We sell milling machine accessories to toolrooms and small jobbing shops.
Customers ask for a hand-driven rotary table that works lying flat or standing upright, for dividing, hole circles and arcs.

1. Work face at least 180 mm across, with T-slots for 12 mm T-nuts (DIN 650) and a Morse 3 socket (DIN 228) in the centre.
2. It goes on machine tables up to 300 mm wide, with three 14 mm T-slots 63 mm apart and M12 bolts. Upright, its axis runs along the slots.
3. Lying flat, it is at most 115 mm high, nothing stands above the work face, and it lines itself up with the machine's middle slot.
4. Upright, work 240 mm across must turn clear of everything below it.
5. It carries work of 70 kg flat and 35 kg upright.
6. It turns endlessly both ways by hand, and its setting can be read to 15 seconds of arc.
7. Locked without tools, with at most 150 N on any handle, it withstands 1,500 N pressing on the face or across it, and 100 N m about its axis.
8. When milling arcs, it turns against 25 N m with 500 N of cutting force on the work, for at most 60 N of hand force. It must not run back when let go.
9. The operator can also spin the work freely by hand to set it true.
10. It lives in coolant and chips, and keeps its lubricant in either position.
11. At most 40 kg complete, so that two people can lift it.
12. We expect to sell 400 a year. It is a mid-priced product: cost matters, but not ahead of accuracy and rigidity.

# The design

I start with height, because lying flat leaves only 115 mm for everything. I give the table 38 mm and the body 66 mm, 104 mm in all. The table is 200 mm across. Its back bears on a ring face on the body just inside the rim, and a 55 mm journal with 0.02 mm play centres it. With 35 kg upright, hung 50 mm in front of the face, the load acts 122 mm from the journal's middle: 343 N × 0.122 m = 42 N m. On a bore 44 mm long that is a couple of about 1.9 kN on each half, or 1.6 MPa, so plain oiled iron will do to carry it. A 500 N cut in the same place raises that to 3.9 MPa, so wear is to be tested.

**How finely to divide**

A worm turns endlessly and can hold its place. I choose 90 teeth and one start, which is 4 degrees a turn. The dial can be 86 mm across, 270 mm round, so each of its 240 minutes gets 1.1 mm. A 40:1 drive would turn faster, but would squeeze 540 minutes into the same rim at 0.5 mm each. A vernier whose six divisions span eleven minutes then reads ten seconds.

A throated wheel would touch the worm along lines, but it needs a special hob as small as the worm, 24.6 mm on the pitch circle. I cut the wheel straight across at a 3.5 degree helix with a module 1.5 hob of ordinary size and accept contact at points. That rules out bronze: I estimate 1,010 MPa at 40 N m, 1,070 at the 47 N m that the hand can bring, and 1,180 at the 64 N m of the longer arm that upright work needs. So wheel and worm are nitrided steel, 42CrMo4 and 31CrMoV9, which should bear about 1,250 MPa for the few load cycles of hand work. The flanks lean 14.5 degrees, which keeps two or three teeth in mesh (contact ratio 2.46). At 20 degrees the ratio falls to 1.9, and one tooth would at times carry everything. Stock module hobs mostly have 20 degrees, so this one may have to be made to order.

**The handwheel that won't fit above the machine**

The worm's axis lies 44.7 mm above the back face, so the 86 mm collar and dial clear the machine's table. A handwheel kept within the same 43 mm radius would put a 20 mm grip at 33 mm. I count friction of 0.12 at the thread and at the thrust shoulder. Then 60 N at 44 mm, 2.6 N m, pushes the wheel with about 700 N at 67.6 mm radius, or 47 N m. Ring face, journal and seals take about 17 N m of it under 70 kg and 500 N, which leaves 30 N m. At 33 mm only 18 N m would be left, and 25 is asked.

So the grip sits at 44 mm on a 114 mm handwheel, whose rim dips 12 mm below the back face. That part starts more than 170 mm from the table's axis, and a 300 mm machine table ends at 150 mm.

Upright, the rim reaches 2 mm below the foot, and 6 mm with the worm swung out. That is again beyond the machine's edge, but the unit couldn't be set down on a bench. The foot also has room for bolts only at its front. A 20 mm adapter plate solves both: it lifts the handwheel clear and takes M12 bolts in front of and behind the foot, at the 126 mm spacing of the outer machine slots. Two M10 bolts hold the foot to it. With 1,500 N at the top of the table, 235 mm up, and 82 mm from bolts to rear edge, they share 4.3 kN.

For upright work a second grip goes on at 60 mm. It sits on a 12 mm steel arm, which two M5 screws hold to the handwheel's face opposite the first grip. With the worm swung out, it still passes just under 1 mm above the bench.

**Letting go, and holding on**

To free the table, the worm has to retreat past 3 mm of tooth overlap. A sliding housing would need guides and an awkward seal. I put the shaft in an eccentric sleeve instead, bored 5 mm off centre, and a round sleeve needs only an O-ring. Turning it 50 degrees moves the worm back 4.2 mm, which leaves 1.2 mm clear. A lock screw clamps the sleeve's slotted ear to the body, and a small screw in the end of the slot sets the depth of mesh.

The worm can't be the lock as well. Contact stress grows with the cube root of load, so 100 N m would bring about 1,370 MPa. Two clamps pull the table onto its ring face instead. Each M8 screw presses a block that rocks on a heel, and the block's lip pulls the rear wall of a groove in the rim. At 150 N on a 57 mm lever the screw pulls about 5.8 kN, of which the lip gets some 2.6 kN. Friction acts at both lip and ring face: 2 × 0.12 × 2,600 N × 0.098 m = 61 N m a clamp. The screw hubs end 1.5 mm below the work face, and shims set where each lever comes tight.

**Four hundred a year**

Body, table and handwheel are sand cast in grey iron. The body gets 1.2 degrees of draft and 3 mm of machining stock. Its ring face and journal bore are cut in one set-up, since their squareness is the table's accuracy. The Morse socket is a separate hardened and ground sleeve of 100Cr6, because centres would soon wear soft iron. Wheel, shaft, sleeve, retaining plate, dial, collar, grip, levers and special screws are turned from bar; adapter plate, longer arm, keys, blocks, T-nuts and pointer are milled from flat bar. Seals, standard screws, lock nuts, oilers, plugs and sight glass are bought.

Assembly goes from the inside out. The body is bolted to the plate. The table, with socket and wheel already on, enters from the front, and the retaining plate goes on from behind, where jack screws set its lift. The worm unit slides in swung out, is swung into mesh and locked. Collar, dial, handwheel, grip and longer arm follow, then 0.18 litres of oil, the clamps, and last the T-nuts with their screws.

**Against the list**

1. Met: 200 mm face, four 12 mm T-slots, Morse 3 socket.
2. Met for 300 mm tables. Lying flat, one M12 bolt goes through a forked lug, and a strap clamp in a pocket must hold the foot end. Upright, nothing keys the plate to the machine, so the face must be clocked square.
3. Met: 104 mm high, with the adapter plate, the longer arm and the work screws taken off. The highest parts beside the face, a fully eased clamp screw and the shift lever swung out, stay about 1 mm below it. Two keys enter the middle slot.
4. Met: the plate lies 135 mm below the axis, and under 240 mm work the nuts on its front edge still have about 25 mm of height.
5. Met by calculation: 70 kg flat puts about 0.1 MPa on the ring face, and 35 kg upright 1.6 MPa on the journal; stiffness with 35 kg upright is to be tested.
6. Reading met, at ten seconds. Tooth accuracy is to be tested. Backlash of 0.04 mm is about two minutes at the table, so each angle must be approached from one side.
7. About 120 N m by calculation, to be tested. Pressing on the face, 1,500 N goes straight into the ring face, at about 0.2 MPa. Across the face it tilts the table with 1,500 N × 0.072 m = 108 N m, and the clamps hold against that with 2 × 2,600 N × 0.093 m, or about 480 N m. A cut of 1,500 N along the rim would make 150 N m, so full force is safe only well within 80 mm of the centre, where the clamps begin to slip. The operating instructions limit it to 65 mm, which stays within the 100 N m asked.
8. Flat, about 30 N m by calculation, to be tested. Upright, the 44 mm grip could miss it with overhanging work: 35 kg and 500 N across the face, both 50 mm out, tilt the table with 103 N m, and if the journal alone holds that, its friction takes 30 of the 47 N m and leaves 17 at most. So upright work is cranked by the longer arm, removable because it would stand above the face when flat; with its grip at 60 mm, 60 N brings 64 N m, of which journal, seals and tooth force leave about 28. Slightly higher friction would use up that margin, and 1,180 MPa is within 6% of what the teeth should bear, so both are to be tested. The 3.5 degree lead angle holds as long as friction stays above about 0.06.
9. Met for light work with the worm swung out; I estimate 2 N m of seal drag, to be tested. Under 70 kg the ring face adds about 8 N m, so heavy work needs some 100 N at the rim. Upright, 35 kg hung 50 mm out adds about 13 N m in the journal instead, which takes some 150 N. I ask the buyer whether that will do, since rolling bearings under the table and on its journal would cost rigidity.
10. O-rings close shaft, sleeve, journal and table in both positions; leakage is to be tested. Some coolant will creep under the rim, so the oil needs changing yearly.
11. Met: 35.4 kg.
12. Suited to 400 a year; not costed, which must be done before release.

A weak place in the table is the 2.5 mm of iron between the T-slot floors and the clamp groove. Work screws must not be run down hard onto those floors. The T-nuts are threaded right through, so their lowest threads must be staked to stop the screws; that isn't in the model yet.

design.py (build123d, millimetres) builds the pieces and their assembly, and ends with product, the parts list, where each made piece names the folder of its shop programs. Its other words: bodies: what moves as one, the first standing still; joins: how the copies of a body hold; joints: a tree, each at 0 in the pose drawn; stops: copies that meet at the end of a range; couples: gears, screws, belts and cables; order: each copy with the way it comes from, and how far; show: about six seconds of the product at work; stands: false if it is held, hung or bolted down; mounted: what a wall, door or bench holds; carries: the load of its use; yearly: how many are made in a year; spec: the ratings, loads, sizes and flows of such a product; fills: oil, gas, sand, potting or vacuum in a vessel, not drawn; tolerances: datums, sizes and fits that matter, by piece. Part 1 of 2:

FILE: design.py
"""Horizontal/vertical rotary table, 200 mm, 90:1, upright on a slotted adapter plate."""
from math import acos, atan, cos, degrees, pi, radians, sin, tan

from build123d import *


PITCH = {5: 0.8, 6: 1, 8: 1.25, 10: 1.5, 12: 1.75}
CLEAR = {5: 5.5, 6: 6.6, 8: 8.4}
PLAY, TIGHT, EDGE, BURR = 0.04, 0.045, 0.5, 0.4  # running fit, press fit, chamfer, broken edge
JOURNAL_PLAY, REGISTER_TIGHT, CENTRE_TIGHT = 0.02, 0.02, 0.025  # the ground fits that centre table, wheel and socket
STOCK, DRAFT, CAST_R, BLEND_R = 3, 1.2, 4, 3  # castings: machining stock, degrees, corners, blends
CORD, SEAL_W, SEAL_DEPTH, LEAD_IN, LEAD_ANGLE = 2, 2.65, 1.65, 1, 30  # O-rings and their grooves
LIGHT_SEAL_DEPTH = 1.8  # the table's rings are soft and barely squeezed, so that it spins by hand
LEAD_L = LEAD_IN / tan(radians(LEAD_ANGLE))
M5_SEAT_D, M5_SEAT_DEPTH = 10, 5.5  # counterbore

# Adapter plate
PLATE_L, PLATE_W, PLATE_T = 250, 150, 20
PLATE_X, PLATE_Y = -5, 54  # as it is set in the slots of the foot
PLATE_SLOT_W, PLATE_SLOT_L, FRONT_SLOTS = 14, 22, (-63, 63, 95)
REAR_SLOTS = FRONT_SLOTS[:2]
NOTCH_X, NOTCH_W, NOTCH_R = 3, 61, 5
BOLT_SPAN, BOLT_Y = 150, 22

# Body: z runs along the table's axis from the back face, y towards the lug
HEIGHT, CENTRE_H, RING_Z = 104, 135, 66
DRUM_R, FLANGE_R, FLANGE_T, FLANGE_FILLET = 103, 112, 12, 6
FOOT_W, BLOCK_TOP, BLOCK_Z = 207, -42, 58
TOE_T, TOE_Z, CRADLE_R, CRADLE_T = 20, 102, 170, 12
FOOT_SLOT_W, FOOT_SLOT_L, SEAT_FROM, SEAT_CUTTER = 13, 24, 50, 19.05
LUG_W, LUG_TOP, LUG_T = 87, 132, 18
LUG_SLOT_W, LUG_SLOT_Y, LUG_SEAT_W, LUG_SEAT_Z, LUG_SEAT_R = 17, 107, 32, 16.5, 7
CLAMP_ANGLE, CLAMP_R, BOSS_R, BOSS_W, BOSS_Z = -25, 110, 122, 26, 46
PAD_X, PAD_W, PAD_FROM, PAD_TO = 106, 85, -125, 12  # worm housing
CAVITY_R, FLOOR_Z, HUB_R, HUB_Z = 82, 24, 39, 54  # gear room and bearing boss
RECESS_D, RECESS_DEPTH = 82, 10
POCKET_W, POCKET_DEPTH, POCKET_H, POCKET_Z = 120, 23, 30, 16  # takes a strap clamp when lying flat
TENON_W, TENON_L, TENON_H, TENON_SEAT, TENON_Y = 14, 20, 9, 4, (88, -116)  # for a 14 T-slot
GLASS_Y, GLASS_Z, PLUG_ANGLE, PLUG_Z, WALL_DEPTH = -28, 35, 135, 47, 36  # the filler is above the oil, flat or upright
DRAIN_X, DRAIN_Y = -22, -93  # from the back into the worm's trough
OIL_RING_R, OIL_RING_DEPTH, FEED_D, FEED_Z = 93, 1, 3, 56  # oil groove in the ring face and its oiler
TAP_DEPTH, CLAMP_TAP_DEPTH, TAP_BEYOND = 12, 14, 2  # blind threads

# Table: z = 0 is its face
TABLE_D, TABLE_T, TABLE_ANGLE = 200, HEIGHT - RING_Z, 32.5
RINGS, RING_DEPTH = (83, 123, 163), 0.5
SLOT_W, SLOT_HEAD_W, SLOT_HEAD_H, SLOT_DEPTH, SLOT_END = 12, 20, 8, 20, 36  # T-slot 12, DIN 650
GROOVE_Z, GROOVE_W, GROOVE_D = -26.5, 4, 192
JOURNAL_D, JOURNAL_END = 55, RECESS_DEPTH - HEIGHT + 0.5  # ends short, so that jack screws set the end play
SPIGOT_D, SPIGOT_H, SPIGOT_PLAY, SPIGOT_SEAL_Z = 170, 6, 0.3, -42.5  # shuts the oil bath
WHEEL_Z, REGISTER_D, REGISTER_H, JOURNAL_SEAL_Z = -TABLE_T - SPIGOT_H, 86, 3, -90
OILER_D, OILER_L, OILER_R, OILER_ANGLE, OILWAY_D = 8, 8, 36, 135, 4
TICK_DEPTH, TICK_LENGTHS = 0.2, (3, 4.5, 6)  # units, fives, tens
SOCKET_D, SOCKET_TAPER, SOCKET_BORE = 23.825, 0.0502, 20  # Morse 3, DIN 228
CENTRE_HEAD_D = 40
CENTRE_HEAD_L, CENTRE_D, CENTRE_L = 8, 30, 84
RETAINER_D, RETAINER_T, RETAINER_BORE, RETAINER_PCD, RETAINER_OILER_R = 80, 9, 26, 42, 33

# Worm gearing, right-handed
MODULE, TEETH, HELIX, PRESSURE, BACKLASH = 1.5, 90, 3.5, 14.5, 0.04
LEAD = pi * MODULE / cos(radians(HELIX))
WHEEL_PD, WORM_PD = TEETH * LEAD / pi, MODULE / sin(radians(HELIX))
WHEEL_D, WORM_D, WORM_ROOT = WHEEL_PD + 2 * MODULE, WORM_PD + 2 * MODULE, WORM_PD - 2.5 * MODULE
WORM_TIP = LEAD / 2 - 2.5 * MODULE * tan(radians(PRESSURE))  # the groove's width at its root
CENTRES = (WHEEL_PD + WORM_PD) / 2
WHEEL_L, WHEEL_FACE, WHEEL_WEB, WHEEL_NECK_D, WHEEL_CUP_D, WHEEL_PCD = 22, 13, 10, 126, 114, 100

# Worm unit: z runs from the middle of the worm towards the handwheel
ECCENTRIC, MESH_ANGLE, SWING, TAKE_UP = 5, 70, 50, 4  # degrees: from the offset to the wheel, out of mesh, and further in as the teeth wear
SLEEVE_Y = -CENTRES - ECCENTRIC * cos(radians(MESH_ANGLE))  # in the body
SLEEVE_Z, SLEEVE_D, SEAT_DEPTH = 40, 40, 68  # so high that flange, collar and dial clear the machine's table when lying flat
PILOT_D, PILOT_DEPTH = 39.5, 132  # the worm lies free in the drilled end of the bore
WORM_PHASE = -((TABLE_ANGLE + 90) * TEETH + MESH_ANGLE) / 360 % 1 * LEAD  # the worm's groove faces a tooth
THRUST_Z, SLEEVE_SEAL_Z, SLEEVE_NECK_D, SLEEVE_FACE = 40, 92, 36, 150
SLEEVE_FLANGE_D, EAR_R, EAR_T, EAR_END, EAR_FILLET = 54, 39, 10, 15, 8  # the lock screw clamps the flange's slotted ear to the body
EAR_Z, LOCK_R = PAD_X + EAR_T, 30
NIPPLE_Z, NIPPLE_ANGLE = 125, -50  # greases the outer journal and the thrust washer
SHAFT_D, SHAFT_START, NECK_D, NECK_Z, WORM_L = 20, -24, 19.5, 34, 36
SHAFT_SEAL_Z, CHAMBER_Z, CHAMBER_L, CHAMBER_D = 72, 78, 50, 19  # the inner journal runs in the oil bath
WASHER_D, WASHER_T, PIN_D, PIN_HOLE, PIN_L, PIN_PROUD = 30, 6, 2, 2.05, 6, 1.5  # the washer shuts its pin in
NUTS_Z, NUT_THREAD, NUT_D, NUT_T = SLEEVE_FACE + PLAY + WASHER_T, 20, 32, 6  # KM4, M20x1
PIN_Z, SEAT_Z, SEAT_D, SHAFT_END = SLEEVE_FACE + 1.5, 169, 14, 207
KEY_W, KEY_L, KEY_Z, KEY_DEPTH, KEYWAY_R = 5, 12, 176.5, 3, 9.3  # DIN 6885

# Collar, dial and handwheel: z = 0 is the end of each hub. Lying flat, the handwheel hangs over the edge of the machine's table
DIAL_D = 86
COLLAR_T, SHIFT_ANGLE, VERNIER_ANGLE, FLAT_DEPTH = 12, 80, -55, 1  # lever, vernier, and the set screw's flat
COLLAR_Z = SLEEVE_FACE - COLLAR_T
DIAL_L, DIAL_HUB_D, DIAL_HUB_L, DIAL_BORE, DIAL_GAP, MINUTES = 24, 56, 16, 42, 0.3, 240
DIAL_Z, DIAL_WALL, THUMB_ANGLE = SLEEVE_FACE + DIAL_GAP, (DIAL_HUB_D - DIAL_BORE) / 2, 60
THUMB_D, THUMB_H, THUMB_L, THUMB_Z = 9, 9, 12, 7
HANDWHEEL_Z, HANDWHEEL_D, HANDWHEEL_L, RIM_R = 151, 114, 46, 8
DISH_Z, DISH_D = DIAL_Z + DIAL_L + DIAL_GAP - HANDWHEEL_Z, 76  # the dish backs the blind hole of the grip screw
WELL_Z, WELL_D, WELL_MOUTH, NUT_ROOM_D = 36, 44, 72, 34
CRANK_R, CRANK_ANGLE = 44, 150
GRIP_L, GRIP_BORE, GRIP_NECK_D, GRIP_NECK_L, GRIP_END_D, GRIP_ARC = 63, 12.2, 16, 10, 16, 175
SPINDLE_D, SPINDLE_L, SPINDLE_THREAD_L, SPINDLE_HEAD_D, SPINDLE_HEAD_H, DRIVER_SLOT = 12, 63.5, 11, 15, 5, 1.6
ARM_T, ARM_R, ARM_CORNER = 12, 60, 5  # the longer arm for upright work comes off when lying flat
ARM_OUTLINE, ARM_HOLES = [(32, -25), (69, -10), (69, 10), (32, 25)], [(40, -13), (40, 13)]

# Clamps
BLOCK_W, BLOCK_H, BLOCK_IN, LIP_IN, HEEL_W, RELIEF = 25, 15, 100.3, 96.5, 4, 0.5
LIP_Z = TABLE_T + GROOVE_Z
CLAMP_LEVER = dict(d=10, ball=17, reach=57)
CLAMP_SCREW = dict(d=8, length=28.5, plain=8, head_l=20, lever_z=8.5, lever_d=CLAMP_LEVER["d"])
LOCK_LEVER = dict(d=8, ball=13, reach=45)
SHIFT_LEVER = dict(d=8, ball=13, reach=38, tail=12, play=0)  # its tail is threaded
LOCK_SCREW = dict(d=8, length=23, plain=9.5, head_l=17, lever_z=6.5, lever_d=LOCK_LEVER["d"])
HEAD_D, DIMPLE_D, DIMPLE_DEPTH = 18, 10, 1.5
LEVER_TAIL, WAIST_W, WAIST_DEPTH = 4.5, 5, 0.5  # a set screw in the head bears in the lever's waist
LEVER_ANGLES, LOCK_ANGLE = (-81, 80), 45  # with the screws tight
SHIM_BORE, SHIM_D, SHIM_T = 8.2, 16, 1.5  # each 0.05 of shim sets a lever back by 14 degrees, when new or worn
DRAG_RING_D, DRAG_CORD = 9, 1.5  # an O-ring on each clamp screw keeps its lever where it is left
MOUTH_L, MOUTH_ANGLE, MOUTH_R = 2, 20, 0.5  # the ring's rounded lead-in in the block, ISO 3601-2

# Pointer: x runs along the rim, y away from it
POINTER_W, POINTER_L, POINTER_T, NOSE_T, NOSE_ANGLE, NOSE_GAP = 20, 25, 4, 0.5, 25, 0.3  # its bevel ends beside the ticks
NOSE_L = (POINTER_T - NOSE_T) / sin(radians(NOSE_ANGLE))
POINTER_SLOT_Y, POINTER_SLOT_L, POINTER_SEAT_W, POINTER_SEAT = 18, 11, 32, PAD_X - TABLE_D / 2  # the seat is level with the rim
POINTER_Z = RING_Z - NOSE_GAP

# T-nuts, DIN 508 section for a 12 slot
TNUT_NECK, TNUT_W, TNUT_HEAD_H, TNUT_H, TNUT_L = 11.6, 18, 7, 14, 24
TNUT_HOLE, TNUT_R = 9, 44  # the thread from the nut's inner end, and from the table's axis

UP = (Align.CENTER, Align.CENTER, Align.MIN)
DOWN = (Align.CENTER, Align.CENTER, Align.MAX)
FLIP = Rot(180, 0, 0)


def stepped(z, *steps):
    """(r, z) outline of a shaft from z through (diameter, end) steps, with its outer corners chamfered."""
    points, sizes = [], [0, *(d for d, _ in steps), 0]
    for before, (d, end), after in zip(sizes, steps, sizes[2:]):
        a, b = (EDGE if d - other >= 4 * EDGE else (d - other) / 2 for other in (before, after))
        points += [(d / 2 - a, z), (d / 2, z + a)] if a > 0 else [(d / 2, z)]
        points += [(d / 2, end - b), (d / 2 - b, end)] if b > 0 else [(d / 2, end)]
        z = end
    return list(dict.fromkeys(points))


def bored(z, *steps):
    """(r, z) outline of a bore from z through (diameter, end) steps, with both mouths chamfered."""
    points = [(steps[0][0] / 2 + EDGE, z)]
    z += EDGE
    for d, end in steps:
        points += [(d / 2, z), (d / 2, end)]
        z = end
    return points[:-1] + [(d / 2, z - EDGE), (d / 2 + EDGE, z)]


def turned(outside, inside=None, mode=Mode.ADD):
    """Revolves what lies between two outlines. A third number in a point is the radius of the arc that ends there."""
    points = outside + (inside or [(0, outside[0][1]), (0, outside[-1][1])])[::-1]
    with BuildSketch(Plane.XZ) as section:
        with BuildLine():
            for a, b in zip(points, points[1:] + points[:1]):
                RadiusArc(a[:2], b[:2], b[2]) if len(b) == 3 else Line(a[:2], b)
        make_face()
    revolve(section.sketch, Axis.Z, mode=mode)


def groove(d, root, z, width):
    turned([(d / 2 + 1, z), (d / 2 + 1, z + width)], [(root / 2, z), (root / 2, z + width)], Mode.SUBTRACT)


def vee_rings(radii, z, depth):
    with BuildSketch(Plane.XZ) as section:
        with Locations([(r, z) for r in radii]):
            RegularPolygon(depth, 4)
    revolve(section.sketch, Axis.Z, mode=Mode.SUBTRACT)


def seal_groove(d, z, depth=SEAL_DEPTH):
    return d, d - 2 * depth, z, SEAL_W


def relief(d, z, way, pitch=None):
    """The groove in which a thread ends at the shoulder z; the thread lies on the side `way`."""
    pitch = pitch or PITCH[d]
    width = max(2, 1.6 * pitch)
    return d, d - 1.5 * pitch, min(z, z + way * width), width


def core_d(d, pitch=None):
    return round(d - (pitch or PITCH[d]), 1)


def hole(d, depth):
    Cylinder(d / 2, depth, align=DOWN, mode=Mode.SUBTRACT)


def lead_in(d):
    """The countersunk mouth of a bore that an O-ring enters."""
    Cone(d / 2, d / 2 + LEAD_IN, LEAD_L, align=DOWN, mode=Mode.SUBTRACT)


def tapped(d, depth):
    """A blind thread, drilled two pitches deeper than it is tapped."""
    hole(d, depth)
    hole(core_d(d), depth + 2 * PITCH[d])


def square_edges(part, plane):
    """The sharp outside edges of the part's faces in a plane, but for the mouths of drilled holes."""
    def sharp(edge):
        return not all(part.is_inside(edge @ 0.5 - plane.z_dir * 0.2 + plane.z_dir.cross(edge % 0.5) * side) for side in (-0.1, 0.1))

    edges = part.faces().filter_by(plane).filter_by(lambda face: plane.contains(face.center(), 0.01)).edges()
    return edges.filter_by(lambda edge: not edge.is_closed or edge.radius > 10).filter_by(sharp)


def radial(r, angle, z):
    """A place on a cylinder about z, looking outward."""
    return Rot(0, 0, angle) * Pos(r, 0, z) * Rot(0, 90, 0)


def scale_ticks(count):
    return [(360 * k / count, TICK_LENGTHS[(k % 5 == 0) + (k % 10 == 0)]) for k in range(count)]


def tick_section(d):
    return [(d / 2 - TICK_DEPTH, 0), (d / 2 + TICK_DEPTH, -2 * TICK_DEPTH), (d / 2 + TICK_DEPTH, 2 * TICK_DEPTH)]


def engrave(d, z, way, ticks):
    """V ticks (angle, length) on a rim, from its edge at z."""
    with BuildSketch(Plane.XY.offset(z - way)) as vee:
        Polygon(*tick_section(d), align=None)
    add([Solid.extrude(vee.sketch.face(), (0, 0, way * (length + 1))).rotate(Axis.Z, angle) for angle, length in ticks], mode=Mode.SUBTRACT)


DEGREE_SCALE = (TABLE_D, -TABLE_T, 1, scale_ticks(360))
MINUTE_SCALE = (DIAL_D, DIAL_L, -1, scale_ticks(MINUTES))
# six divisions span eleven minutes, and so read ten seconds
VERNIER = (DIAL_D, COLLAR_T, -1, [(k * 11 / 6 * 360 / MINUTES + VERNIER_ANGLE, TICK_LENGTHS[k % 3 == 0]) for k in range(-6, 7)])


def plate_outline():
    with BuildSketch() as outline:
        Rectangle(PLATE_L, PLATE_W)
        with Locations([(x, -PLATE_W / 2) for x in FRONT_SLOTS] + [(x, PLATE_W / 2) for x in REAR_SLOTS]):
            SlotOverall(2 * PLATE_SLOT_L, PLATE_SLOT_W, rotation=90, mode=Mode.SUBTRACT)
        with Locations((NOTCH_X, -PLATE_W / 2)):
            RectangleRounded(NOTCH_W, 2 * PLATE_SLOT_L, NOTCH_R, mode=Mode.SUBTRACT)
        front, *_, rear = outline.vertices().group_by(Axis.Y)
        fillet(front + rear, 2 * EDGE)
    return outline.sketch


PLATE_HOLES = [(side * BOLT_SPAN / 2, BOLT_Y - PLATE_Y) for side in (-1, 1)]


def make_adapter_plate():
    with BuildPart() as plate:
        extrude(plate_outline(), PLATE_T)
        chamfer(plate.faces().filter_by(Axis.Z).edges(), EDGE)
        with Locations(PLATE_HOLES):
            Hole(10 / 2)
    return plate.part


def sole_pocket(beyond):
    """The cored pocket in the sole, reaching so far out of it."""
    with BuildPart() as pocket:
        with BuildSketch(Plane.XZ.offset(CENTRE_H - POCKET_DEPTH)):
            with Locations((0, POCKET_Z + POCKET_H / 2)):
                RectangleRounded(POCKET_W, POCKET_H, 2 * CAST_R)
        extrude(amount=POCKET_DEPTH + beyond, taper=-DRAFT)
        fillet(pocket.edges().group_by(Axis.Y)[-1], CAST_R)
    return pocket.part


def body_casting():
    """The body as it leaves the sand, parted at its back."""
    back, top, slope = Plane.XY.offset(-STOCK), RING_Z + STOCK, tan(radians(DRAFT))
    sole = -CENTRE_H - STOCK - TOE_Z * slope / 2
    with BuildPart() as cradle:
        with BuildSketch(Plane.XY.offset(BLOCK_Z)):
            Rectangle(2 * FOOT_W, 2 * (CENTRE_H - TOE_T - STOCK))
            with Locations((0, CRADLE_R + CRADLE_T - CENTRE_H)):
                Circle(CRADLE_R)
        extrude(amount=TOE_Z, taper=-DRAFT)
        fillet(cradle.edges().group_by(Axis.Z)[0], BLEND_R)
    with BuildPart() as foot:
        with BuildSketch(back):
            with Locations((0, (sole + BLOCK_TOP) / 2)):
                RectangleRounded(FOOT_W, BLOCK_TOP - sole, CAST_R)
        extrude(amount=TOE_Z + 2 * STOCK, taper=DRAFT)
        add(cradle.part, mode=Mode.SUBTRACT)
        with BuildSketch(Plane.XY.offset(BOSS_Z)):  # both clamp bosses
            RectangleRounded(2 * BOSS_R, BOSS_W, CAST_R / 2, rotation=CLAMP_ANGLE)
        extrude(amount=top - BOSS_Z, taper=DRAFT)
    with BuildPart() as lug:
        with BuildSketch(back):
            with Locations((0, LUG_TOP / 2)):
                RectangleRounded(LUG_W, LUG_TOP, CAST_R)
        extrude(amount=LUG_T + STOCK, taper=DRAFT)
        fillet(lug.edges().group_by(Axis.Z)[-1], CAST_R / 2)
    with BuildPart() as body:
        with BuildSketch(Plane.XZ) as drum:
            Polygon((0, -STOCK), (FLANGE_R, -STOCK), (FLANGE_R - (FLANGE_T + STOCK) * slope, FLANGE_T),
                    (DRUM_R + (top - FLANGE_T) * slope, FLANGE_T), (DRUM_R, top), (0, top), align=None)
            root, rim = drum.vertices().group_by(Axis.Y)[1].sort_by(Axis.X)
            fillet(root, FLANGE_FILLET)
            fillet(drum.vertices().sort_by_distance(rim)[0], 1)
        revolve(axis=Axis.Z)
        for feature in (lug, foot):
            add(feature.part)
            fillet(body.edges(Select.NEW), BLEND_R)
        with BuildSketch(back):  # worm housing
            with Locations((PAD_W / 2 - PAD_X - STOCK - 1, (PAD_FROM + PAD_TO) / 2)):
                RectangleRounded(PAD_W, PAD_TO - PAD_FROM, CAST_R)
        extrude(amount=top + STOCK, taper=DRAFT)
        fillet(body.edges(Select.NEW).sort_by(SortBy.LENGTH)[-1], BLEND_R)
        with BuildSketch(Plane.XZ) as room:
            bore = JOURNAL_D / 2 - STOCK
            Polygon((0, -STOCK), (bore - 2, -STOCK), (bore, HUB_Z), (HUB_R, HUB_Z), (HUB_R + 1.5, FLOOR_Z),
                    (CAVITY_R - 2, FLOOR_Z), (CAVITY_R, top), (0, top), align=None)
            fillet(room.vertices().group_by(Axis.Y)[1], CAST_R)
        revolve(axis=Axis.Z, mode=Mode.SUBTRACT)
        add(sole_pocket(2 * STOCK), mode=Mode.SUBTRACT)
    return body.part


SIDE = Plane((-PAD_X, 0, 0), x_dir=(0, 0, 1), z_dir=(-1, 0, 0))  # the handwheel's side; its x and y are the body's z and y
FOOT_SLOTS = [(side * BOLT_SPAN / 2, HEIGHT - BOLT_Y) for side in (-1, 1)]
PLUG_AT = radial(DRUM_R + 1, PLUG_ANGLE, PLUG_Z)
DRAIN_AT = Pos(DRAIN_X, DRAIN_Y) * FLIP
FEED_X = (OIL_RING_R**2 - GLASS_Y**2) ** 0.5


def machined_body():
    """The body before its edges are broken."""
    with BuildPart() as body:
        add(body_casting())
        for face in (Plane.XY, Plane.ZX.offset(-CENTRE_H), Plane.YX.offset(-TOE_Z)):
            split(bisect_by=face)
        with Locations((0, TOE_T - CENTRE_H, RING_Z)):  # ring face and bolt seats
            Box(2 * FOOT_W, 2 * CENTRE_H, HEIGHT, align=(Align.CENTER, Align.MIN, Align.MIN), mode=Mode.SUBTRACT)
        with BuildSketch(Plane.XY.offset(BLOCK_Z)):
            with Locations((SEAT_FROM + FOOT_W / 2, TOE_T - CENTRE_H + SEAT_CUTTER / 2)):
                SlotCenterToCenter(FOOT_W, SEAT_CUTTER)
        extrude(amount=HEIGHT, mode=Mode.SUBTRACT)
        with BuildSketch(SIDE):
            with Locations((0, -CENTRE_H)):
                Rectangle(HEIGHT, CENTRE_H + 2 * PAD_TO, align=Align.MIN)
                Rectangle(SLEEVE_Z, 2 * CENTRE_H, align=Align.MIN)
        extrude(amount=PAD_W, mode=Mode.SUBTRACT)
        with BuildSketch(SIDE):  # the pointer's seat
            with Locations((POINTER_Z, 0)):
                SlotCenterToCenter(2 * POINTER_SLOT_Y, POINTER_SEAT_W)
        extrude(amount=POINTER_SEAT, both=True, mode=Mode.SUBTRACT)
        with Locations((0, 0, HUB_Z)):
            Hole(JOURNAL_D / 2)
            lead_in(JOURNAL_D)
        with Locations((0, 0, RING_Z)):
            hole(SPIGOT_D, SPIGOT_H + 1)
            lead_in(SPIGOT_D)
        vee_rings([OIL_RING_R], RING_Z, OIL_RING_DEPTH)
        Cylinder(RECESS_D / 2, RECESS_DEPTH, align=UP, mode=Mode.SUBTRACT)
        with BuildSketch():  # fork of the lug
            with Locations((0, LUG_TOP)):
                SlotOverall(2 * (LUG_TOP - LUG_SLOT_Y), LUG_SLOT_W, rotation=90)
        extrude(amount=RING_Z, mode=Mode.SUBTRACT)
        with BuildSketch(Plane.XY.offset(LUG_SEAT_Z)):
            with Locations((0, LUG_TOP)):
                RectangleRounded(LUG_SEAT_W, 2 * (LUG_TOP - LUG_SLOT_Y + 1), LUG_SEAT_R)
        extrude(amount=RING_Z, mode=Mode.SUBTRACT)
        with BuildSketch(Plane.XZ.offset(CENTRE_H)):
            with Locations(FOOT_SLOTS):
                SlotOverall(FOOT_SLOT_L, FOOT_SLOT_W)
        extrude(amount=-TOE_T, mode=Mode.SUBTRACT)
        with BuildSketch():
            with Locations([(0, y) for y in TENON_Y]):
                SlotCenterToCenter(TENON_L, TENON_W, rotation=90)
        extrude(amount=TENON_SEAT, mode=Mode.SUBTRACT)
        with Locations([Location((0, y, TENON_SEAT), (180, 0, 0)) for y in TENON_Y]):
            tapped(5, TAP_DEPTH + TAP_BEYOND)
        with Locations(SIDE):
            with Locations((SLEEVE_Z, SLEEVE_Y)):
                hole(SLEEVE_D, SEAT_DEPTH)
                hole(PILOT_D, PILOT_DEPTH)
                lead_in(SLEEVE_D)
            with Locations((SLEEVE_Z, SLEEVE_Y + LOCK_R)):
                tapped(LOCK_SCREW["d"], CLAMP_TAP_DEPTH)
            with Locations((FEED_Z, GLASS_Y)):
                hole(OILER_D, OILER_L + 1)
                hole(OILWAY_D, PAD_X - FEED_X + OILWAY_D / 2)
            with Locations((GLASS_Z, GLASS_Y)):
                hole(16, TAP_DEPTH)
                hole(core_d(16, 1.5), WALL_DEPTH)
            with Locations((POINTER_Z - POINTER_SLOT_Y, 0, -POINTER_SEAT)):
                tapped(5, TAP_DEPTH - TAP_BEYOND)
        with Locations(PLUG_AT, DRAIN_AT):
            hole(12, TAP_DEPTH + STOCK)
            hole(core_d(12, 1.5), WALL_DEPTH)
        with Locations((0, 0, RING_Z)):
            with PolarLocations(CLAMP_R, 2, CLAMP_ANGLE):
                tapped(CLAMP_SCREW["d"], CLAMP_TAP_DEPTH)
            with Locations((-FEED_X, GLASS_Y)):
                hole(FEED_D, RING_Z - FEED_Z)
    return body.part


def open_edges(body):
    """The cut edges that a hand meets, by the face that they bound."""
    edges = {name: square_edges(body, Plane.XY.offset(z)) for name, z in dict(back=0, lug=LUG_T, block=BLOCK_Z, ring=RING_Z, toe=TOE_Z).items()}
    edges["ring"] = edges["ring"].filter_by(lambda edge: edge.distance_to((0, 0, RING_Z)) > OIL_RING_R + FEED_D)
    edges["ledge"] = square_edges(body, Plane.XY.offset(RING_Z + STOCK)).sort_by(SortBy.LENGTH)[-1:]
    edges["sole"] = square_edges(body, Plane.XZ.offset(CENTRE_H))
    edges["seats"] = square_edges(body, Plane.ZX.offset(TOE_T - CENTRE_H)).filter_by(Axis.Z, tolerance=2 * DRAFT).sort_by(SortBy.LENGTH)[-2:]
    edges["side"] = square_edges(body, SIDE).filter_by_position(Axis.Y, -CENTRE_H, PAD_TO)
    edges["pointer"] = body.edges().sort_by_distance((-DRUM_R, POINTER_SEAT_W / 2, POINTER_Z - POINTER_SLOT_Y))[:3].sort_by(SortBy.LENGTH)[1:]
    edges["fork"] = square_edges(body, Plane.XY.offset(LUG_SEAT_Z)).filter_by_position(Axis.Y, 0, LUG_TOP - CAST_R)
    edges["fork ends"] = ShapeList(square_edges(body, wall.offset(-LUG_SLOT_W / 2)).sort_by(Axis.Y)[-1] for wall in (Plane.YZ, Plane.ZY))
    return edges


def flange_edge():
    """Where the side face crosses the flange. Its chamfer fades out into rim and fillet."""
    return ThreePointArc(*[(-PAD_X, PAD_TO + y, FLANGE_T + z) for y, z in ((24, 0), (9, 0.4), (2, 1.4))])


def make_body():
    path = Pos(0, 0, 1) * flange_edge()
    with BuildPart() as body:
        add(machined_body())
        chamfer([edge for edges in open_edges(body.part).values() for edge in edges], BURR)
        with BuildSketch(Plane(path @ 0, x_dir=(1, 0, 0), z_dir=path % 0)):
            RegularPolygon(1 + BURR, 4)
        sweep(path=path, mode=Mode.SUBTRACT)
    return body.part


TABLE_GROOVES = [seal_groove(JOURNAL_D, JOURNAL_SEAL_Z, LIGHT_SEAL_DEPTH), seal_groove(SPIGOT_D, SPIGOT_SEAL_Z, LIGHT_SEAL_DEPTH),
                 (TABLE_D, GROOVE_D, GROOVE_Z, GROOVE_W)]


def table_outlines(stock=0):
    """Outside and inside of the table, with grinding stock on its journal, its register and its bore."""
    return (stepped(JOURNAL_END, (JOURNAL_D - JOURNAL_PLAY + 2 * stock, WHEEL_Z - REGISTER_H), (REGISTER_D + REGISTER_TIGHT + 2 * stock, WHEEL_Z),
                    (SPIGOT_D - SPIGOT_PLAY, -TABLE_T), (TABLE_D, 0)),
            bored(JOURNAL_END, (CENTRE_D - 2 * stock, -CENTRE_HEAD_L), (CENTRE_HEAD_D, 0)))


SLOT_CUTS = (SLOT_W, SLOT_DEPTH), (SLOT_HEAD_W, SLOT_HEAD_H)


def slot_mouth(width, height, angle=0):
    """Where a T-slot's throat or head room leaves the rim."""
    return radial((TABLE_D**2 - width**2) ** 0.5 / 2, angle, height / 2 - SLOT_DEPTH)


def make_table():
    with BuildPart() as table:
        turned(*table_outlines())
        for cut in TABLE_GROOVES:
            groove(*cut)
        chamfer(table.edges(Select.NEW), BURR)  # of the clamp groove
        for width, height in SLOT_CUTS:
            with BuildSketch(Plane.XY.offset(-SLOT_DEPTH)):
                with PolarLocations(SLOT_END + TABLE_D / 4, 4):
                    SlotCenterToCenter(TABLE_D / 2, width)
            extrude(amount=height, mode=Mode.SUBTRACT)
        chamfer(square_edges(table.part, Plane.XY), BURR)
        for width, height in SLOT_CUTS:
            with BuildSketch(*[slot_mouth(width, height, 90 * k) * Pos(0, 0, -BURR) for k in range(4)]):
                Rectangle(height, width)
            extrude(amount=4 * BURR, taper=-45, mode=Mode.SUBTRACT)
        vee_rings([d / 2 for d in RINGS], 0, RING_DEPTH)
        with PolarLocations(OILER_R, 1, OILER_ANGLE):
            hole(OILER_D, OILER_L + 1)
            hole(OILWAY_D, HEIGHT)
        for z, circle, d in ((WHEEL_Z, WHEEL_PCD, 6), (JOURNAL_END, RETAINER_PCD, 5)):
            with Locations(Plane.YX.offset(-z)), PolarLocations(circle / 2, 4, 45):
                tapped(d, TAP_DEPTH)
        engrave(*DEGREE_SCALE)
    return table.part


TAPER_L = (SOCKET_D - SOCKET_BORE) / SOCKET_TAPER
CENTRE_RELIEF = (CENTRE_D, CENTRE_D - 0.6, -CENTRE_HEAD_L - 2, 2)  # run-out for the grinding wheel


def centre_outlines(stock=0):
    """Outside and inside of the centre sleeve, with grinding stock on its seat and its taper."""
    return (stepped(-CENTRE_L, (CENTRE_D + CENTRE_TIGHT + 2 * stock, -CENTRE_HEAD_L), (CENTRE_HEAD_D - 0.3, 0)),
            [(SOCKET_BORE / 2, -CENTRE_L), (SOCKET_BORE / 2, 2 * stock / SOCKET_TAPER - TAPER_L), (SOCKET_D / 2 - stock, 0)])


def make_centre_sleeve():
    # Ground before it goes into the table, and so only a light press fit
    with BuildPart() as sleeve:
        turned(*centre_outlines())
        groove(*CENTRE_RELIEF)
    return sleeve.part


RETAINER_OUT, RETAINER_IN = stepped(0, (RETAINER_D, RETAINER_T)), bored(0, (RETAINER_BORE, RETAINER_T))


def make_retaining_plate():
    with BuildPart() as plate:
        turned(RETAINER_OUT, RETAINER_IN)
        with Locations((0, 0, RETAINER_T)), PolarLocations(RETAINER_PCD / 2, 4, 45):
            CounterBoreHole(CLEAR[5] / 2, M5_SEAT_D / 2, M5_SEAT_DEPTH)
        with PolarLocations(RETAINER_PCD / 2, 4):
            Hole(5 / 2)
        with Locations((RETAINER_OILER_R, 0)):  # oils the thrust face
            Hole(OILER_D / 2)
    return plate.part


WHEEL_OUT = stepped(0, (WHEEL_NECK_D, WHEEL_L - WHEEL_FACE), (WHEEL_D, WHEEL_L))


def wheel_bore(stock=0):
    """With grinding stock in the register."""
    return bored(0, (REGISTER_D - 2 * stock, WHEEL_WEB), (WHEEL_CUP_D, WHEEL_L))


def flank(r, side):
    """The point at radius r on one involute flank of the tooth gap that lies on +x."""
    pressure = atan(tan(radians(PRESSURE)) / cos(radians(HELIX)))
    roll = acos(WHEEL_PD / 2 * cos(pressure) / r)
    half = pi / 2 / TEETH + BACKLASH / WHEEL_PD + (tan(roll) - roll) - (tan(pressure) - pressure)
    return r * cos(half), side * r * sin(half)


def make_worm_wheel():
    # The hob can't plunge a throat, so the teeth are nitrided steel, and 14.5 degree flanks keep two or three in mesh:
    # 1010 MPa at 40 Nm and 1180 at the 64 Nm of the longer arm, where they should bear 1250
    radii = [WHEEL_PD / 2 + k * 1.25 * MODULE for k in (-1, 0, 1)]
    twist = degrees(WHEEL_FACE * tan(radians(HELIX)) / WHEEL_PD)
    with BuildPart() as gap:
        for z, angle in ((WHEEL_L - WHEEL_FACE, -twist), (WHEEL_L, twist)):
            with BuildSketch(Plane.XY.offset(z).rotated((0, 0, angle))):
                with BuildLine():
                    left = ThreePointArc(*[flank(r, 1) for r in radii])
                    right = ThreePointArc(*[flank(r, -1) for r in radii])
                    Line(left @ 0, right @ 0)
                    Line(left @ 1, right @ 1)
                make_face()
        loft(ruled=True)
    with BuildPart() as wheel:
        turned(WHEEL_OUT, wheel_bore())
        with PolarLocations(WHEEL_PCD / 2, 4, 45):
            Hole(CLEAR[6] / 2)
        with PolarLocations(0, TEETH, 180 / TEETH):
            add(gap.part, mode=Mode.SUBTRACT)
    return wheel.part


JOURNAL_TO, SEAT_TO = SLEEVE_FACE + WASHER_T - 2, HANDWHEEL_Z + WELL_Z - 3
SHAFT_NECKS = [(WORM_D, NECK_D, WORM_L / 2, NECK_Z - WORM_L / 2), (WORM_D, NECK_D, SHAFT_START, -SHAFT_START - WORM_L / 2),
               (SHAFT_D, CHAMBER_D, CHAMBER_Z, CHAMBER_L)]
SHAFT_GROOVES = [relief(12, SEAT_TO, 1), relief(NUT_THREAD, JOURNAL_TO, 1, 1), seal_groove(SHAFT_D, SHAFT_SEAL_Z)]


def shaft_outline(stock=0):
    """With grinding stock on the journals."""
    return stepped(SHAFT_START, (WORM_D, THRUST_Z), (SHAFT_D - PLAY + 2 * stock, JOURNAL_TO),
                   (NUT_THREAD, SEAT_Z), (SEAT_D - PLAY, SEAT_TO), (12, SHAFT_END))


def make_worm_shaft():
    depth, turns = 2.5 * MODULE, int(WORM_L / LEAD / 2) + 1
    mouth = WORM_TIP + 2 * depth * tan(radians(PRESSURE))
    with BuildPart() as one_turn:
        with BuildLine():
            Helix(LEAD, LEAD, WORM_PD / 2)
        with BuildSketch(Plane.XZ):
            with Locations((WORM_ROOT / 2, 0)):
                Polygon((0, -WORM_TIP / 2), (depth, -mouth / 2), (depth, mouth / 2), (0, WORM_TIP / 2), align=None)
        sweep(is_frenet=True)
    with BuildPart() as shaft:
        turned(shaft_outline())
        for cut in SHAFT_NECKS + SHAFT_GROOVES:
            groove(*cut)
        for k in range(-turns - 1, turns + 1):
            with Locations((0, 0, WORM_PHASE + k * LEAD)):
                add(one_turn.part, mode=Mode.SUBTRACT)
        with BuildSketch(radial(SEAT_D / 2, 0, KEY_Z)):
            SlotOverall(KEY_L, KEY_W)
        extrude(amount=-KEY_DEPTH, mode=Mode.SUBTRACT)
        with Locations(radial(SHAFT_D / 2, 0, PIN_Z)):
            hole(PIN_HOLE, PIN_L - PIN_PROUD)
    return shaft.part


SLEEVE_OUT = stepped(THRUST_Z, (SLEEVE_D - PLAY, PAD_X), (2 * EAR_R, EAR_Z))[:3] + [(EAR_R + EDGE, PAD_X), (EAR_R + EDGE, EAR_Z)]
SLEEVE_NECK = stepped(PAD_X, (SLEEVE_NECK_D - PLAY, SLEEVE_FACE))
SLEEVE_GROOVE = seal_groove(SLEEVE_D, SLEEVE_SEAL_Z)
OFFSET = Pos(ECCENTRIC, 0)
NIPPLE_AT = OFFSET * radial(SLEEVE_NECK_D / 2, NIPPLE_ANGLE, NIPPLE_Z)
FLAT_AT = OFFSET * radial(SLEEVE_NECK_D / 2, SHIFT_ANGLE + 90, COLLAR_Z + COLLAR_T / 2)
MESH_AT = Rot(0, 0, MESH_ANGLE) * Pos(LOCK_R, 0) * radial(EAR_END, -90, PAD_X + EAR_T / 2)


def flange_outline():
    with BuildSketch(Plane.XY.offset(PAD_X)) as outline:
        Circle(EAR_R)
        for angle in (MESH_ANGLE + 90, MESH_ANGLE + SWING - 90):
            with PolarLocations(EAR_R - EAR_END, 1, angle):
                Rectangle(2 * EAR_R, 3 * EAR_R, mode=Mode.INTERSECT)
        with PolarLocations(EAR_R, 1, MESH_ANGLE + SWING / 2):
            Rectangle(2 * EAR_R, 3 * EAR_R, mode=Mode.INTERSECT)
        Circle(SLEEVE_FLANGE_D / 2)
        fillet([v for v in outline.vertices() if v.Y > 0 and Vector(v).length < LOCK_R], EAR_FILLET)
    return outline.sketch


def ear_slot():
    """The lock screw's shank meets the mesh screw at one end, and ends the swing at the other."""
    with BuildSketch(Plane.XY.offset(PAD_X)) as slot:
        with BuildLine(mode=Mode.PRIVATE):
            arc = CenterArc((0, 0), LOCK_R, MESH_ANGLE - TAKE_UP, SWING + TAKE_UP)
        SlotArc(arc, CLEAR[LOCK_SCREW["d"]])
    return slot.sketch


def make_eccentric_sleeve():
    with BuildPart() as neck:
        turned(SLEEVE_NECK)
    with BuildPart() as sleeve:
        turned(SLEEVE_OUT)
        groove(*SLEEVE_GROOVE)
        extrude(flange_outline(), PAD_X, both=True, mode=Mode.INTERSECT)
        extrude(ear_slot(), EAR_T, mode=Mode.SUBTRACT)
        with Locations(OFFSET):
            add(neck.part)
            Hole(SHAFT_D / 2, SLEEVE_FACE)
            with Locations(Pos(0, 0, THRUST_Z) * FLIP):
                lead_in(SHAFT_D)
        with Locations(MESH_AT):
            hole(5, EAR_END)
        with Locations(NIPPLE_AT):
            hole(6, SLEEVE_NECK_D / 2)
        with Locations(FLAT_AT):
            Box(COLLAR_T, SLEEVE_NECK_D, FLAT_DEPTH, align=DOWN, mode=Mode.SUBTRACT)
    return sleeve.part


WASHER_NOTCH_W, WASHER_NOTCH_R = PIN_D + 0.2, SHAFT_D / 2 + PIN_PROUD + 0.5


def washer_outlines(stock=0):
    """With grinding stock on both faces."""
    return stepped(-stock, (WASHER_D, WASHER_T + stock)), bored(-stock, (SHAFT_D + 0.1, WASHER_T + stock))


def make_thrust_washer():
    with BuildPart() as washer:
        turned(*washer_outlines())
        Box(WASHER_NOTCH_R, WASHER_NOTCH_W, WASHER_T, align=(Align.MIN, Align.CENTER, Align.MIN), mode=Mode.SUBTRACT)
    return washer.part


COLLAR_OUT, COLLAR_IN = stepped(0, (DIAL_D, COLLAR_T)), bored(0, (SLEEVE_NECK_D, COLLAR_T))
SHIFT_SEAT, COLLAR_SCREW_SEAT = (radial(DIAL_D / 2, angle, COLLAR_T / 2) for angle in (0, 90))


def make_vernier_collar():
    with BuildPart() as collar:
        turned(COLLAR_OUT, COLLAR_IN)
        with Locations(SHIFT_SEAT):
            tapped(SHIFT_LEVER["d"], SHIFT_LEVER["tail"] + TAP_BEYOND)
        with Locations(COLLAR_SCREW_SEAT):
            hole(6, DIAL_D / 2)
        engrave(*VERNIER)
    return collar.part


DIAL_OUT, DIAL_IN = stepped(0, (DIAL_HUB_D, DIAL_HUB_L), (DIAL_D, DIAL_L)), bored(0, (DIAL_BORE, DIAL_L))


def make_dial():
    with BuildPart() as dial:
        turned(DIAL_OUT, DIAL_IN)
        with Locations(radial(DIAL_HUB_D / 2, 0, THUMB_Z)):
            hole(5, DIAL_HUB_D / 2)
        engrave(*MINUTE_SCALE)
    return dial.part


THUMB_OUT = stepped(-THUMB_L, (5, 0), (THUMB_D, THUMB_H))


def make_thumb_screw():
    with BuildPart() as screw:
        turned(THUMB_OUT)
        groove(*relief(5, 0, -1))
    return screw.part


RIM_IN, RIM_Z = HANDWHEEL_D / 2 - RIM_R, HANDWHEEL_L - RIM_R
HANDWHEEL_OUT = stepped(0, (DIAL_BORE - PLAY, DISH_Z), (DISH_D, RIM_Z))[:3] + [
    (DISH_D / 2, DISH_Z), (RIM_IN, RIM_Z - RIM_R), (HANDWHEEL_D / 2, RIM_Z, -RIM_R), (RIM_IN, HANDWHEEL_L, -RIM_R)]
HANDWHEEL_IN = bored(0, (NUT_ROOM_D, SEAT_Z - HANDWHEEL_Z), (SEAT_D, WELL_Z)) + [(WELL_D / 2, WELL_Z), (WELL_MOUTH / 2, HANDWHEEL_L)]
CRANK_AT = Rot(0, 0, CRANK_ANGLE) * Pos(CRANK_R, 0, HANDWHEEL_L)
ARM_SEAT = Rot(0, 0, CRANK_ANGLE + 180) * Pos(0, 0, HANDWHEEL_L)  # opposite the fixed grip
ARM_GRIP_SEAT = Pos(ARM_R, 0, ARM_T)


def make_handwheel():
    with BuildPart() as wheel:
        turned(HANDWHEEL_OUT, HANDWHEEL_IN)
        Box(KEYWAY_R, KEY_W, HANDWHEEL_L, align=(Align.MIN, Align.CENTER, Align.MIN), mode=Mode.SUBTRACT)
        with Locations(CRANK_AT):
            tapped(8, SPINDLE_THREAD_L + TAP_BEYOND)
        with Locations(ARM_SEAT):
            with Locations(ARM_HOLES):
                tapped(5, TAP_DEPTH)
    return wheel.part


def make_crank_arm():
    """x runs outward from the handwheel's axis, which is the origin."""
    with BuildPart() as arm:
        with BuildSketch() as outline:
            Polygon(*ARM_OUTLINE, align=None)
            fillet(outline.vertices(), ARM_CORNER)
        extrude(amount=ARM_T)
        chamfer(arm.faces().filter_by(Axis.Z).edges(), EDGE)
        with Locations([(x, y, ARM_T) for x, y in ARM_HOLES]):
            CounterBoreHole(CLEAR[5] / 2, M5_SEAT_D / 2, M5_SEAT_DEPTH)
        with Locations((ARM_R, 0)):
            Hole(8 / 2)
    return arm.part


GRIP_OUT = [(GRIP_NECK_D / 2, 0), (GRIP_NECK_D / 2, GRIP_NECK_L), (GRIP_END_D / 2, GRIP_L, -GRIP_ARC)]


def make_grip():
    with BuildPart() as grip:
        turned(GRIP_OUT)
        Hole(GRIP_BORE / 2)
    return grip.part


SPINDLE_END = SPINDLE_L + SPINDLE_HEAD_H
SPINDLE_OUT = stepped(-SPINDLE_THREAD_L, (8, 0), (SPINDLE_D, SPINDLE_L), (SPINDLE_HEAD_D, SPINDLE_END))


def make_grip_screw():
    with BuildPart() as screw:
        turned(SPINDLE_OUT)
        groove(*relief(8, 0, -1))
        with Locations((0, 0, SPINDLE_END)):
            Box(SPINDLE_HEAD_D, DRIVER_SLOT, DRIVER_SLOT, align=DOWN, mode=Mode.SUBTRACT)
    return screw.part


def block_bore():
    """Half section of the screw's hole, which flares to let the O-ring in."""
    r = CLEAR[CLAMP_SCREW["d"]] / 2
    mouth = r + MOUTH_L * tan(radians(MOUTH_ANGLE))
    with BuildSketch(Plane.XZ) as section:
        Polygon((0, 0), (r, 0), (r, BLOCK_H - MOUTH_L), (mouth, BLOCK_H), (2 * r, BLOCK_H), (0, 2 * BLOCK_H), align=None)
        fillet([row.sort_by(Axis.X)[0] for row in section.vertices().group_by(Axis.Y)[1:3]], MOUTH_R)
    return section.sketch


def make_clamp_block():
    """x points away from the table; the screw's axis is the origin."""
    outer, inward = BOSS_R - CLAMP_R, (Align.MAX, Align.CENTER, Align.MIN)
    with BuildPart() as block:
        with Locations((outer, 0)):
            Box(BOSS_R, BLOCK_W, BLOCK_H, align=inward)
        with Locations((outer - HEEL_W, 0)):
            Box(BOSS_R, BLOCK_W, RELIEF, align=inward, mode=Mode.SUBTRACT)
        with Locations((-CLAMP_R, 0)):
            Hole(LIP_IN)
            Cylinder(BLOCK_IN, LIP_Z, align=UP, mode=Mode.SUBTRACT)
        revolve(block_bore(), Axis.Z, mode=Mode.SUBTRACT)
    return block.part


LEVER_HOLE_DEPTH = HEAD_D / 2 + LEVER_TAIL + 1


def hub_screw(d, length, plain, head_l, lever_z, lever_d):
    with BuildPart() as screw:
        turned(stepped(-length, (d, 0), (HEAD_D, head_l)))
        groove(*relief(d, -plain, -1))
        with Locations((0, 0, head_l)):
            hole(DIMPLE_D, DIMPLE_DEPTH)
            hole(5, head_l - lever_z)
        with Locations(radial(HEAD_D / 2, 0, lever_z)):
            hole(lever_d, LEVER_HOLE_DEPTH)
    return screw.part


def make_clamp_screw():
    return hub_screw(**CLAMP_SCREW)


def make_lock_screw():
    return hub_screw(**LOCK_SCREW)


def lever_outline(d, ball, reach, tail=LEVER_TAIL, play=PLAY):
    shank = d - play
    neck = reach - (ball**2 - shank**2) ** 0.5 / 2
    return stepped(-tail, (shank, neck))[:2] + [(shank / 2, neck), (ball / 2, reach, -ball / 2), (0, reach + ball / 2, -ball / 2)]


def waist(d):
    return d, d - 2 * WAIST_DEPTH, -WAIST_W / 2, WAIST_W


def ball_lever(sizes):
    with BuildPart() as lever:
        turned(lever_outline(**sizes), [(0, -LEVER_TAIL)])
        groove(*waist(sizes["d"]))
    return lever.part


def make_clamp_lever():
    return ball_lever(CLAMP_LEVER)


def make_lock_lever():
    return ball_lever(LOCK_LEVER)


def make_shift_lever():
    with BuildPart() as lever:
        turned(lever_outline(**SHIFT_LEVER), [(0, -SHIFT_LEVER["tail"])])
        groove(*relief(SHIFT_LEVER["d"], 0, -1))
    return lever.part


NOSE_AT = Pos(0, 0, NOSE_T) * Rot(NOSE_ANGLE, 0, 0)


def make_pointer():
    with BuildPart() as pointer:
        Box(POINTER_W, POINTER_L, POINTER_T, align=(Align.CENTER, Align.MIN, Align.MIN))
        split(bisect_by=Plane(NOSE_AT), keep=Keep.BOTTOM)
        with BuildSketch():
            with Locations((0, POINTER_SLOT_Y)):
                SlotOverall(POINTER_SLOT_L, CLEAR[5])
        extrude(amount=POINTER_T, mode=Mode.SUBTRACT)
        with BuildSketch(NOSE_AT * Rot(90, 0, 0)):  # the index line runs down the bevel to the scale
            RegularPolygon(TICK_DEPTH, 4)
        extrude(amount=POINTER_L, both=True, mode=Mode.SUBTRACT)
    return pointer.part


def make_locating_key():
    with BuildPart() as key:
        Box(TENON_W - PLAY, TENON_L, TENON_H, align=UP)
        chamfer(key.edges().group_by(Axis.Z)[-1], EDGE)
        with Locations((0, 0, TENON_H)):
            CounterBoreHole(CLEAR[5] / 2, M5_SEAT_D / 2, M5_SEAT_DEPTH)
    return key.part


def make_t_nut():
    with BuildPart() as nut:
        with Locations((TNUT_L / 2 - TNUT_HOLE, 0)):
            Box(TNUT_L, TNUT_W, TNUT_HEAD_H, align=UP)
            Box(TNUT_L, TNUT_NECK, TNUT_H, align=UP)
        Hole(10 / 2)
    return nut.part


# Bought parts
def hexagon(flats, z, height, mode=Mode.ADD):
    with BuildSketch(Plane.XY.offset(z)) as outline:
        RegularPolygon(flats / 2, 6, major_radius=False)
    extrude(outline.sketch, height, mode=mode)


def hex_head(flats, height):
    """A hexagon on z = 0 with its corners chamfered at 30 degrees."""
    hexagon(flats, 0, height)
    rise = 0.1 * flats * tan(radians(30))
    turned([(flats / 2, 0), (0.6 * flats, rise), (0.6 * flats, height - rise), (flats / 2, height)], mode=Mode.INTERSECT)


def cap_screw(d, length):
    head, key = {5: (8.5, 4), 6: (10, 5), 10: (16, 8)}[d]
    with BuildPart() as screw:
        Cylinder(head / 2, d, align=UP)
        Cylinder(d / 2, length, align=DOWN)
        ends = screw.edges().filter_by(GeomType.CIRCLE).sort_by(Axis.Z)
        chamfer([ends[0], ends[-1]], d / 10)
        hexagon(key, d, -0.55 * d, Mode.SUBTRACT)
    return screw.part


def set_screw(d, length):
    with BuildPart() as screw:
        turned(stepped(-length, (d, 0)))
        hexagon(d / 2, 0, -d / 2, Mode.SUBTRACT)
    return screw.part


def hex_bolt(d, length, flats, height):
    with BuildPart() as bolt:
        hex_head(flats, height)
        Cylinder(d / 2, length, align=DOWN)
    return bolt.part


def nylon_nut(d, flats, hex_h, height):
    with BuildPart() as nut:
        hex_head(flats, hex_h)
        turned(stepped(0, (flats - 1, height)))
        Hole(d / 2)
    return nut.part


def washer(bore, d, t):
    with BuildPart() as ring:
        Cylinder(d / 2, t, align=UP)
        Hole(bore / 2)
    return ring.part


def lock_nut():
    with BuildPart() as nut:
        turned(stepped(0, (NUT_D, NUT_T)))
        Hole(NUT_THREAD / 2)
        with PolarLocations(NUT_D / 2, 4):
            Box(4, 4, NUT_T, align=UP, mode=Mode.SUBTRACT)
    return nut.part


def knurled_screw():
    with BuildPart() as screw:
        turned(stepped(-12, (5, 0), (10, 7.5), (20, 11.5)))
    return screw.part


def sight_glass():
    with BuildPart() as glass:
        add(hex_bolt(16, 8, 22, 7))
        with Locations((0, 0, 7)):
            hole(13, 2)
    return glass.part


def ball_oiler():
    with BuildPart() as oiler:
        turned(stepped(-OILER_L, (OILER_D + TIGHT, 0)), [(3.3, -OILER_L), (3.3, -1.5), (1.75, -1.5), (1.75, 0)])
        with Locations((0, 0, -2)):
            Sphere(1.9)
    return oiler.part


def grease_nipple():
    with BuildPart() as nipple:
        add(hex_bolt(6, 5.5, 7, 3))
        turned([(2.9, 3), (2.2, 5.5), (3.25, 7.5, -3.25), (2, 10, -3.25)])
    return nipple.part


def parallel_key():
    with BuildPart() as key:
        with BuildSketch():
            SlotOverall(KEY_L, KEY_W)
        extrude(amount=KEY_W)
    return key.part


def o_ring(d, cord=CORD):
    """Stands in the groove of a shaft whose bore has the diameter d."""
    with BuildPart() as ring:
        Torus((d - cord) / 2, cord / 2)
    return ring.part


# Places in the product
BODY_AT = Location((0, HEIGHT, PLATE_T + CENTRE_H), (90, 0, 0))
TABLE_AT = BODY_AT * Location((0, 0, HEIGHT), TABLE_ANGLE)
WHEEL_AT = TABLE_AT * Pos(0, 0, WHEEL_Z) * FLIP
RETAINER_AT = TABLE_AT * Pos(0, 0, RECESS_DEPTH - HEIGHT - PLAY) * FLIP
SIDE_AT = BODY_AT * SIDE.location
OILERS_AT = [TABLE_AT * Rot(0, 0, OILER_ANGLE) * Pos(OILER_R, 0, 0), SIDE_AT * Pos(FEED_Z, GLASS_Y, 0), RETAINER_AT * Pos(RETAINER_OILER_R, 0, RETAINER_T)]
POINTER_SCREW_AT = SIDE_AT * Pos(POINTER_Z - POINTER_SLOT_Y, 0, POINTER_T - POINTER_SEAT)
SLEEVE_AT = SIDE_AT * Location((SLEEVE_Z, SLEEVE_Y, -PAD_X), 90 - MESH_ANGLE)
WORM_AT = SLEEVE_AT * OFFSET
COLLAR_AT = WORM_AT * Location((0, 0, COLLAR_Z), SHIFT_ANGLE)
DIAL_AT = WORM_AT * Location((0, 0, DIAL_Z + DIAL_L), THUMB_ANGLE) * FLIP
THUMB_AT = DIAL_AT * radial((DIAL_BORE - PLAY) / 2 + THUMB_L, 0, THUMB_Z)
ARM_AT = WORM_AT * Pos(0, 0, HANDWHEEL_Z) * ARM_SEAT
GRIPS_AT = [WORM_AT * Pos(0, 0, HANDWHEEL_Z) * CRANK_AT, ARM_AT * ARM_GRIP_SEAT]
BLOCKS_AT = [BODY_AT * Pos(0, 0, RING_Z) * place for place in PolarLocations(CLAMP_R, 2, CLAMP_ANGLE)]
CLAMPS_AT = [place * Location((0, 0, BLOCK_H + SHIM_T), LEVER_ANGLES[k] - CLAMP_ANGLE - 180 * k) for k, place in enumerate(BLOCKS_AT)]
LOCK_AT = SIDE_AT * Location((SLEEVE_Z, SLEEVE_Y + LOCK_R, EAR_T + SHIM_T), LOCK_ANGLE)
TENONS_AT = [BODY_AT * Pos(0, y, TENON_SEAT) * FLIP for y in TENON_Y]
SLOTS_AT = [TABLE_AT * Rot(0, 0, angle) * Pos(TNUT_R, 0, -SLOT_DEPTH) for angle in (0, 90)]

BOLTS_AT = [Pos(PLATE_X + x, PLATE_Y + y, PLATE_T + TOE_T) for x, y in PLATE_HOLES]


def lever_seat(screw):
    return radial(0, 0, screw["lever_z"])


def lever_screw(screw):
    return Pos(0, 0, screw["lever_z"] + screw["lever_d"] / 2 - WAIST_DEPTH + 6) * set_screw(5, 6)


def four(circle, z):
    return [Pos(0, 0, z) * place for place in PolarLocations(circle / 2, 4, 45)]


if __name__ == "__main__":
    block, clamp_screw, clamp_lever, tenon = make_clamp_block(), make_clamp_screw(), make_clamp_lever(), make_locating_key()
    assembly = Compound(children=[
        Pos(PLATE_X, PLATE_Y, 0) * make_adapter_plate(),  # Adapter plate-1
        BODY_AT * make_body(),  # Body-1
        *[place * washer(10.5, 25, 4) for place in BOLTS_AT],  # Foot washer
        *[place * Pos(0, 0, 4) * hex_bolt(10, 35, 16, 6.4) for place in BOLTS_AT],  # Foot bolt
        *[place * tenon for place in TENONS_AT],  # Locating key
        *[place * Pos(0, 0, TENON_H - M5_SEAT_DEPTH) * cap_screw(5, 12) for place in TENONS_AT],  # Key screw
        TABLE_AT * make_table(),  # Table-1
        TABLE_AT * make_centre_sleeve(),  # Centre sleeve-1
        *[place * ball_oiler() for place in OILERS_AT],  # Ball oiler
        TABLE_AT * Pos(0, 0, SPIGOT_SEAL_Z + SEAL_W / 2) * o_ring(SPIGOT_D),  # Table O-ring-1
        TABLE_AT * Pos(0, 0, JOURNAL_SEAL_Z + SEAL_W / 2) * o_ring(JOURNAL_D),  # Journal O-ring-1
        WHEEL_AT * make_worm_wheel(),  # Worm wheel-1
        *[WHEEL_AT * place * cap_screw(6, 20) for place in four(WHEEL_PCD, WHEEL_WEB)],  # Wheel screw
        RETAINER_AT * make_retaining_plate(),  # Retaining plate-1
        *[RETAINER_AT * place * cap_screw(5, 12) for place in four(RETAINER_PCD, RETAINER_T - M5_SEAT_DEPTH)],  # Plate screw
        *[TABLE_AT * Pos(0, 0, JOURNAL_END - 8) * FLIP * place * set_screw(5, 8) for place in PolarLocations(RETAINER_PCD / 2, 4)],  # Jack screw
        SLEEVE_AT * make_eccentric_sleeve(),  # Eccentric sleeve-1
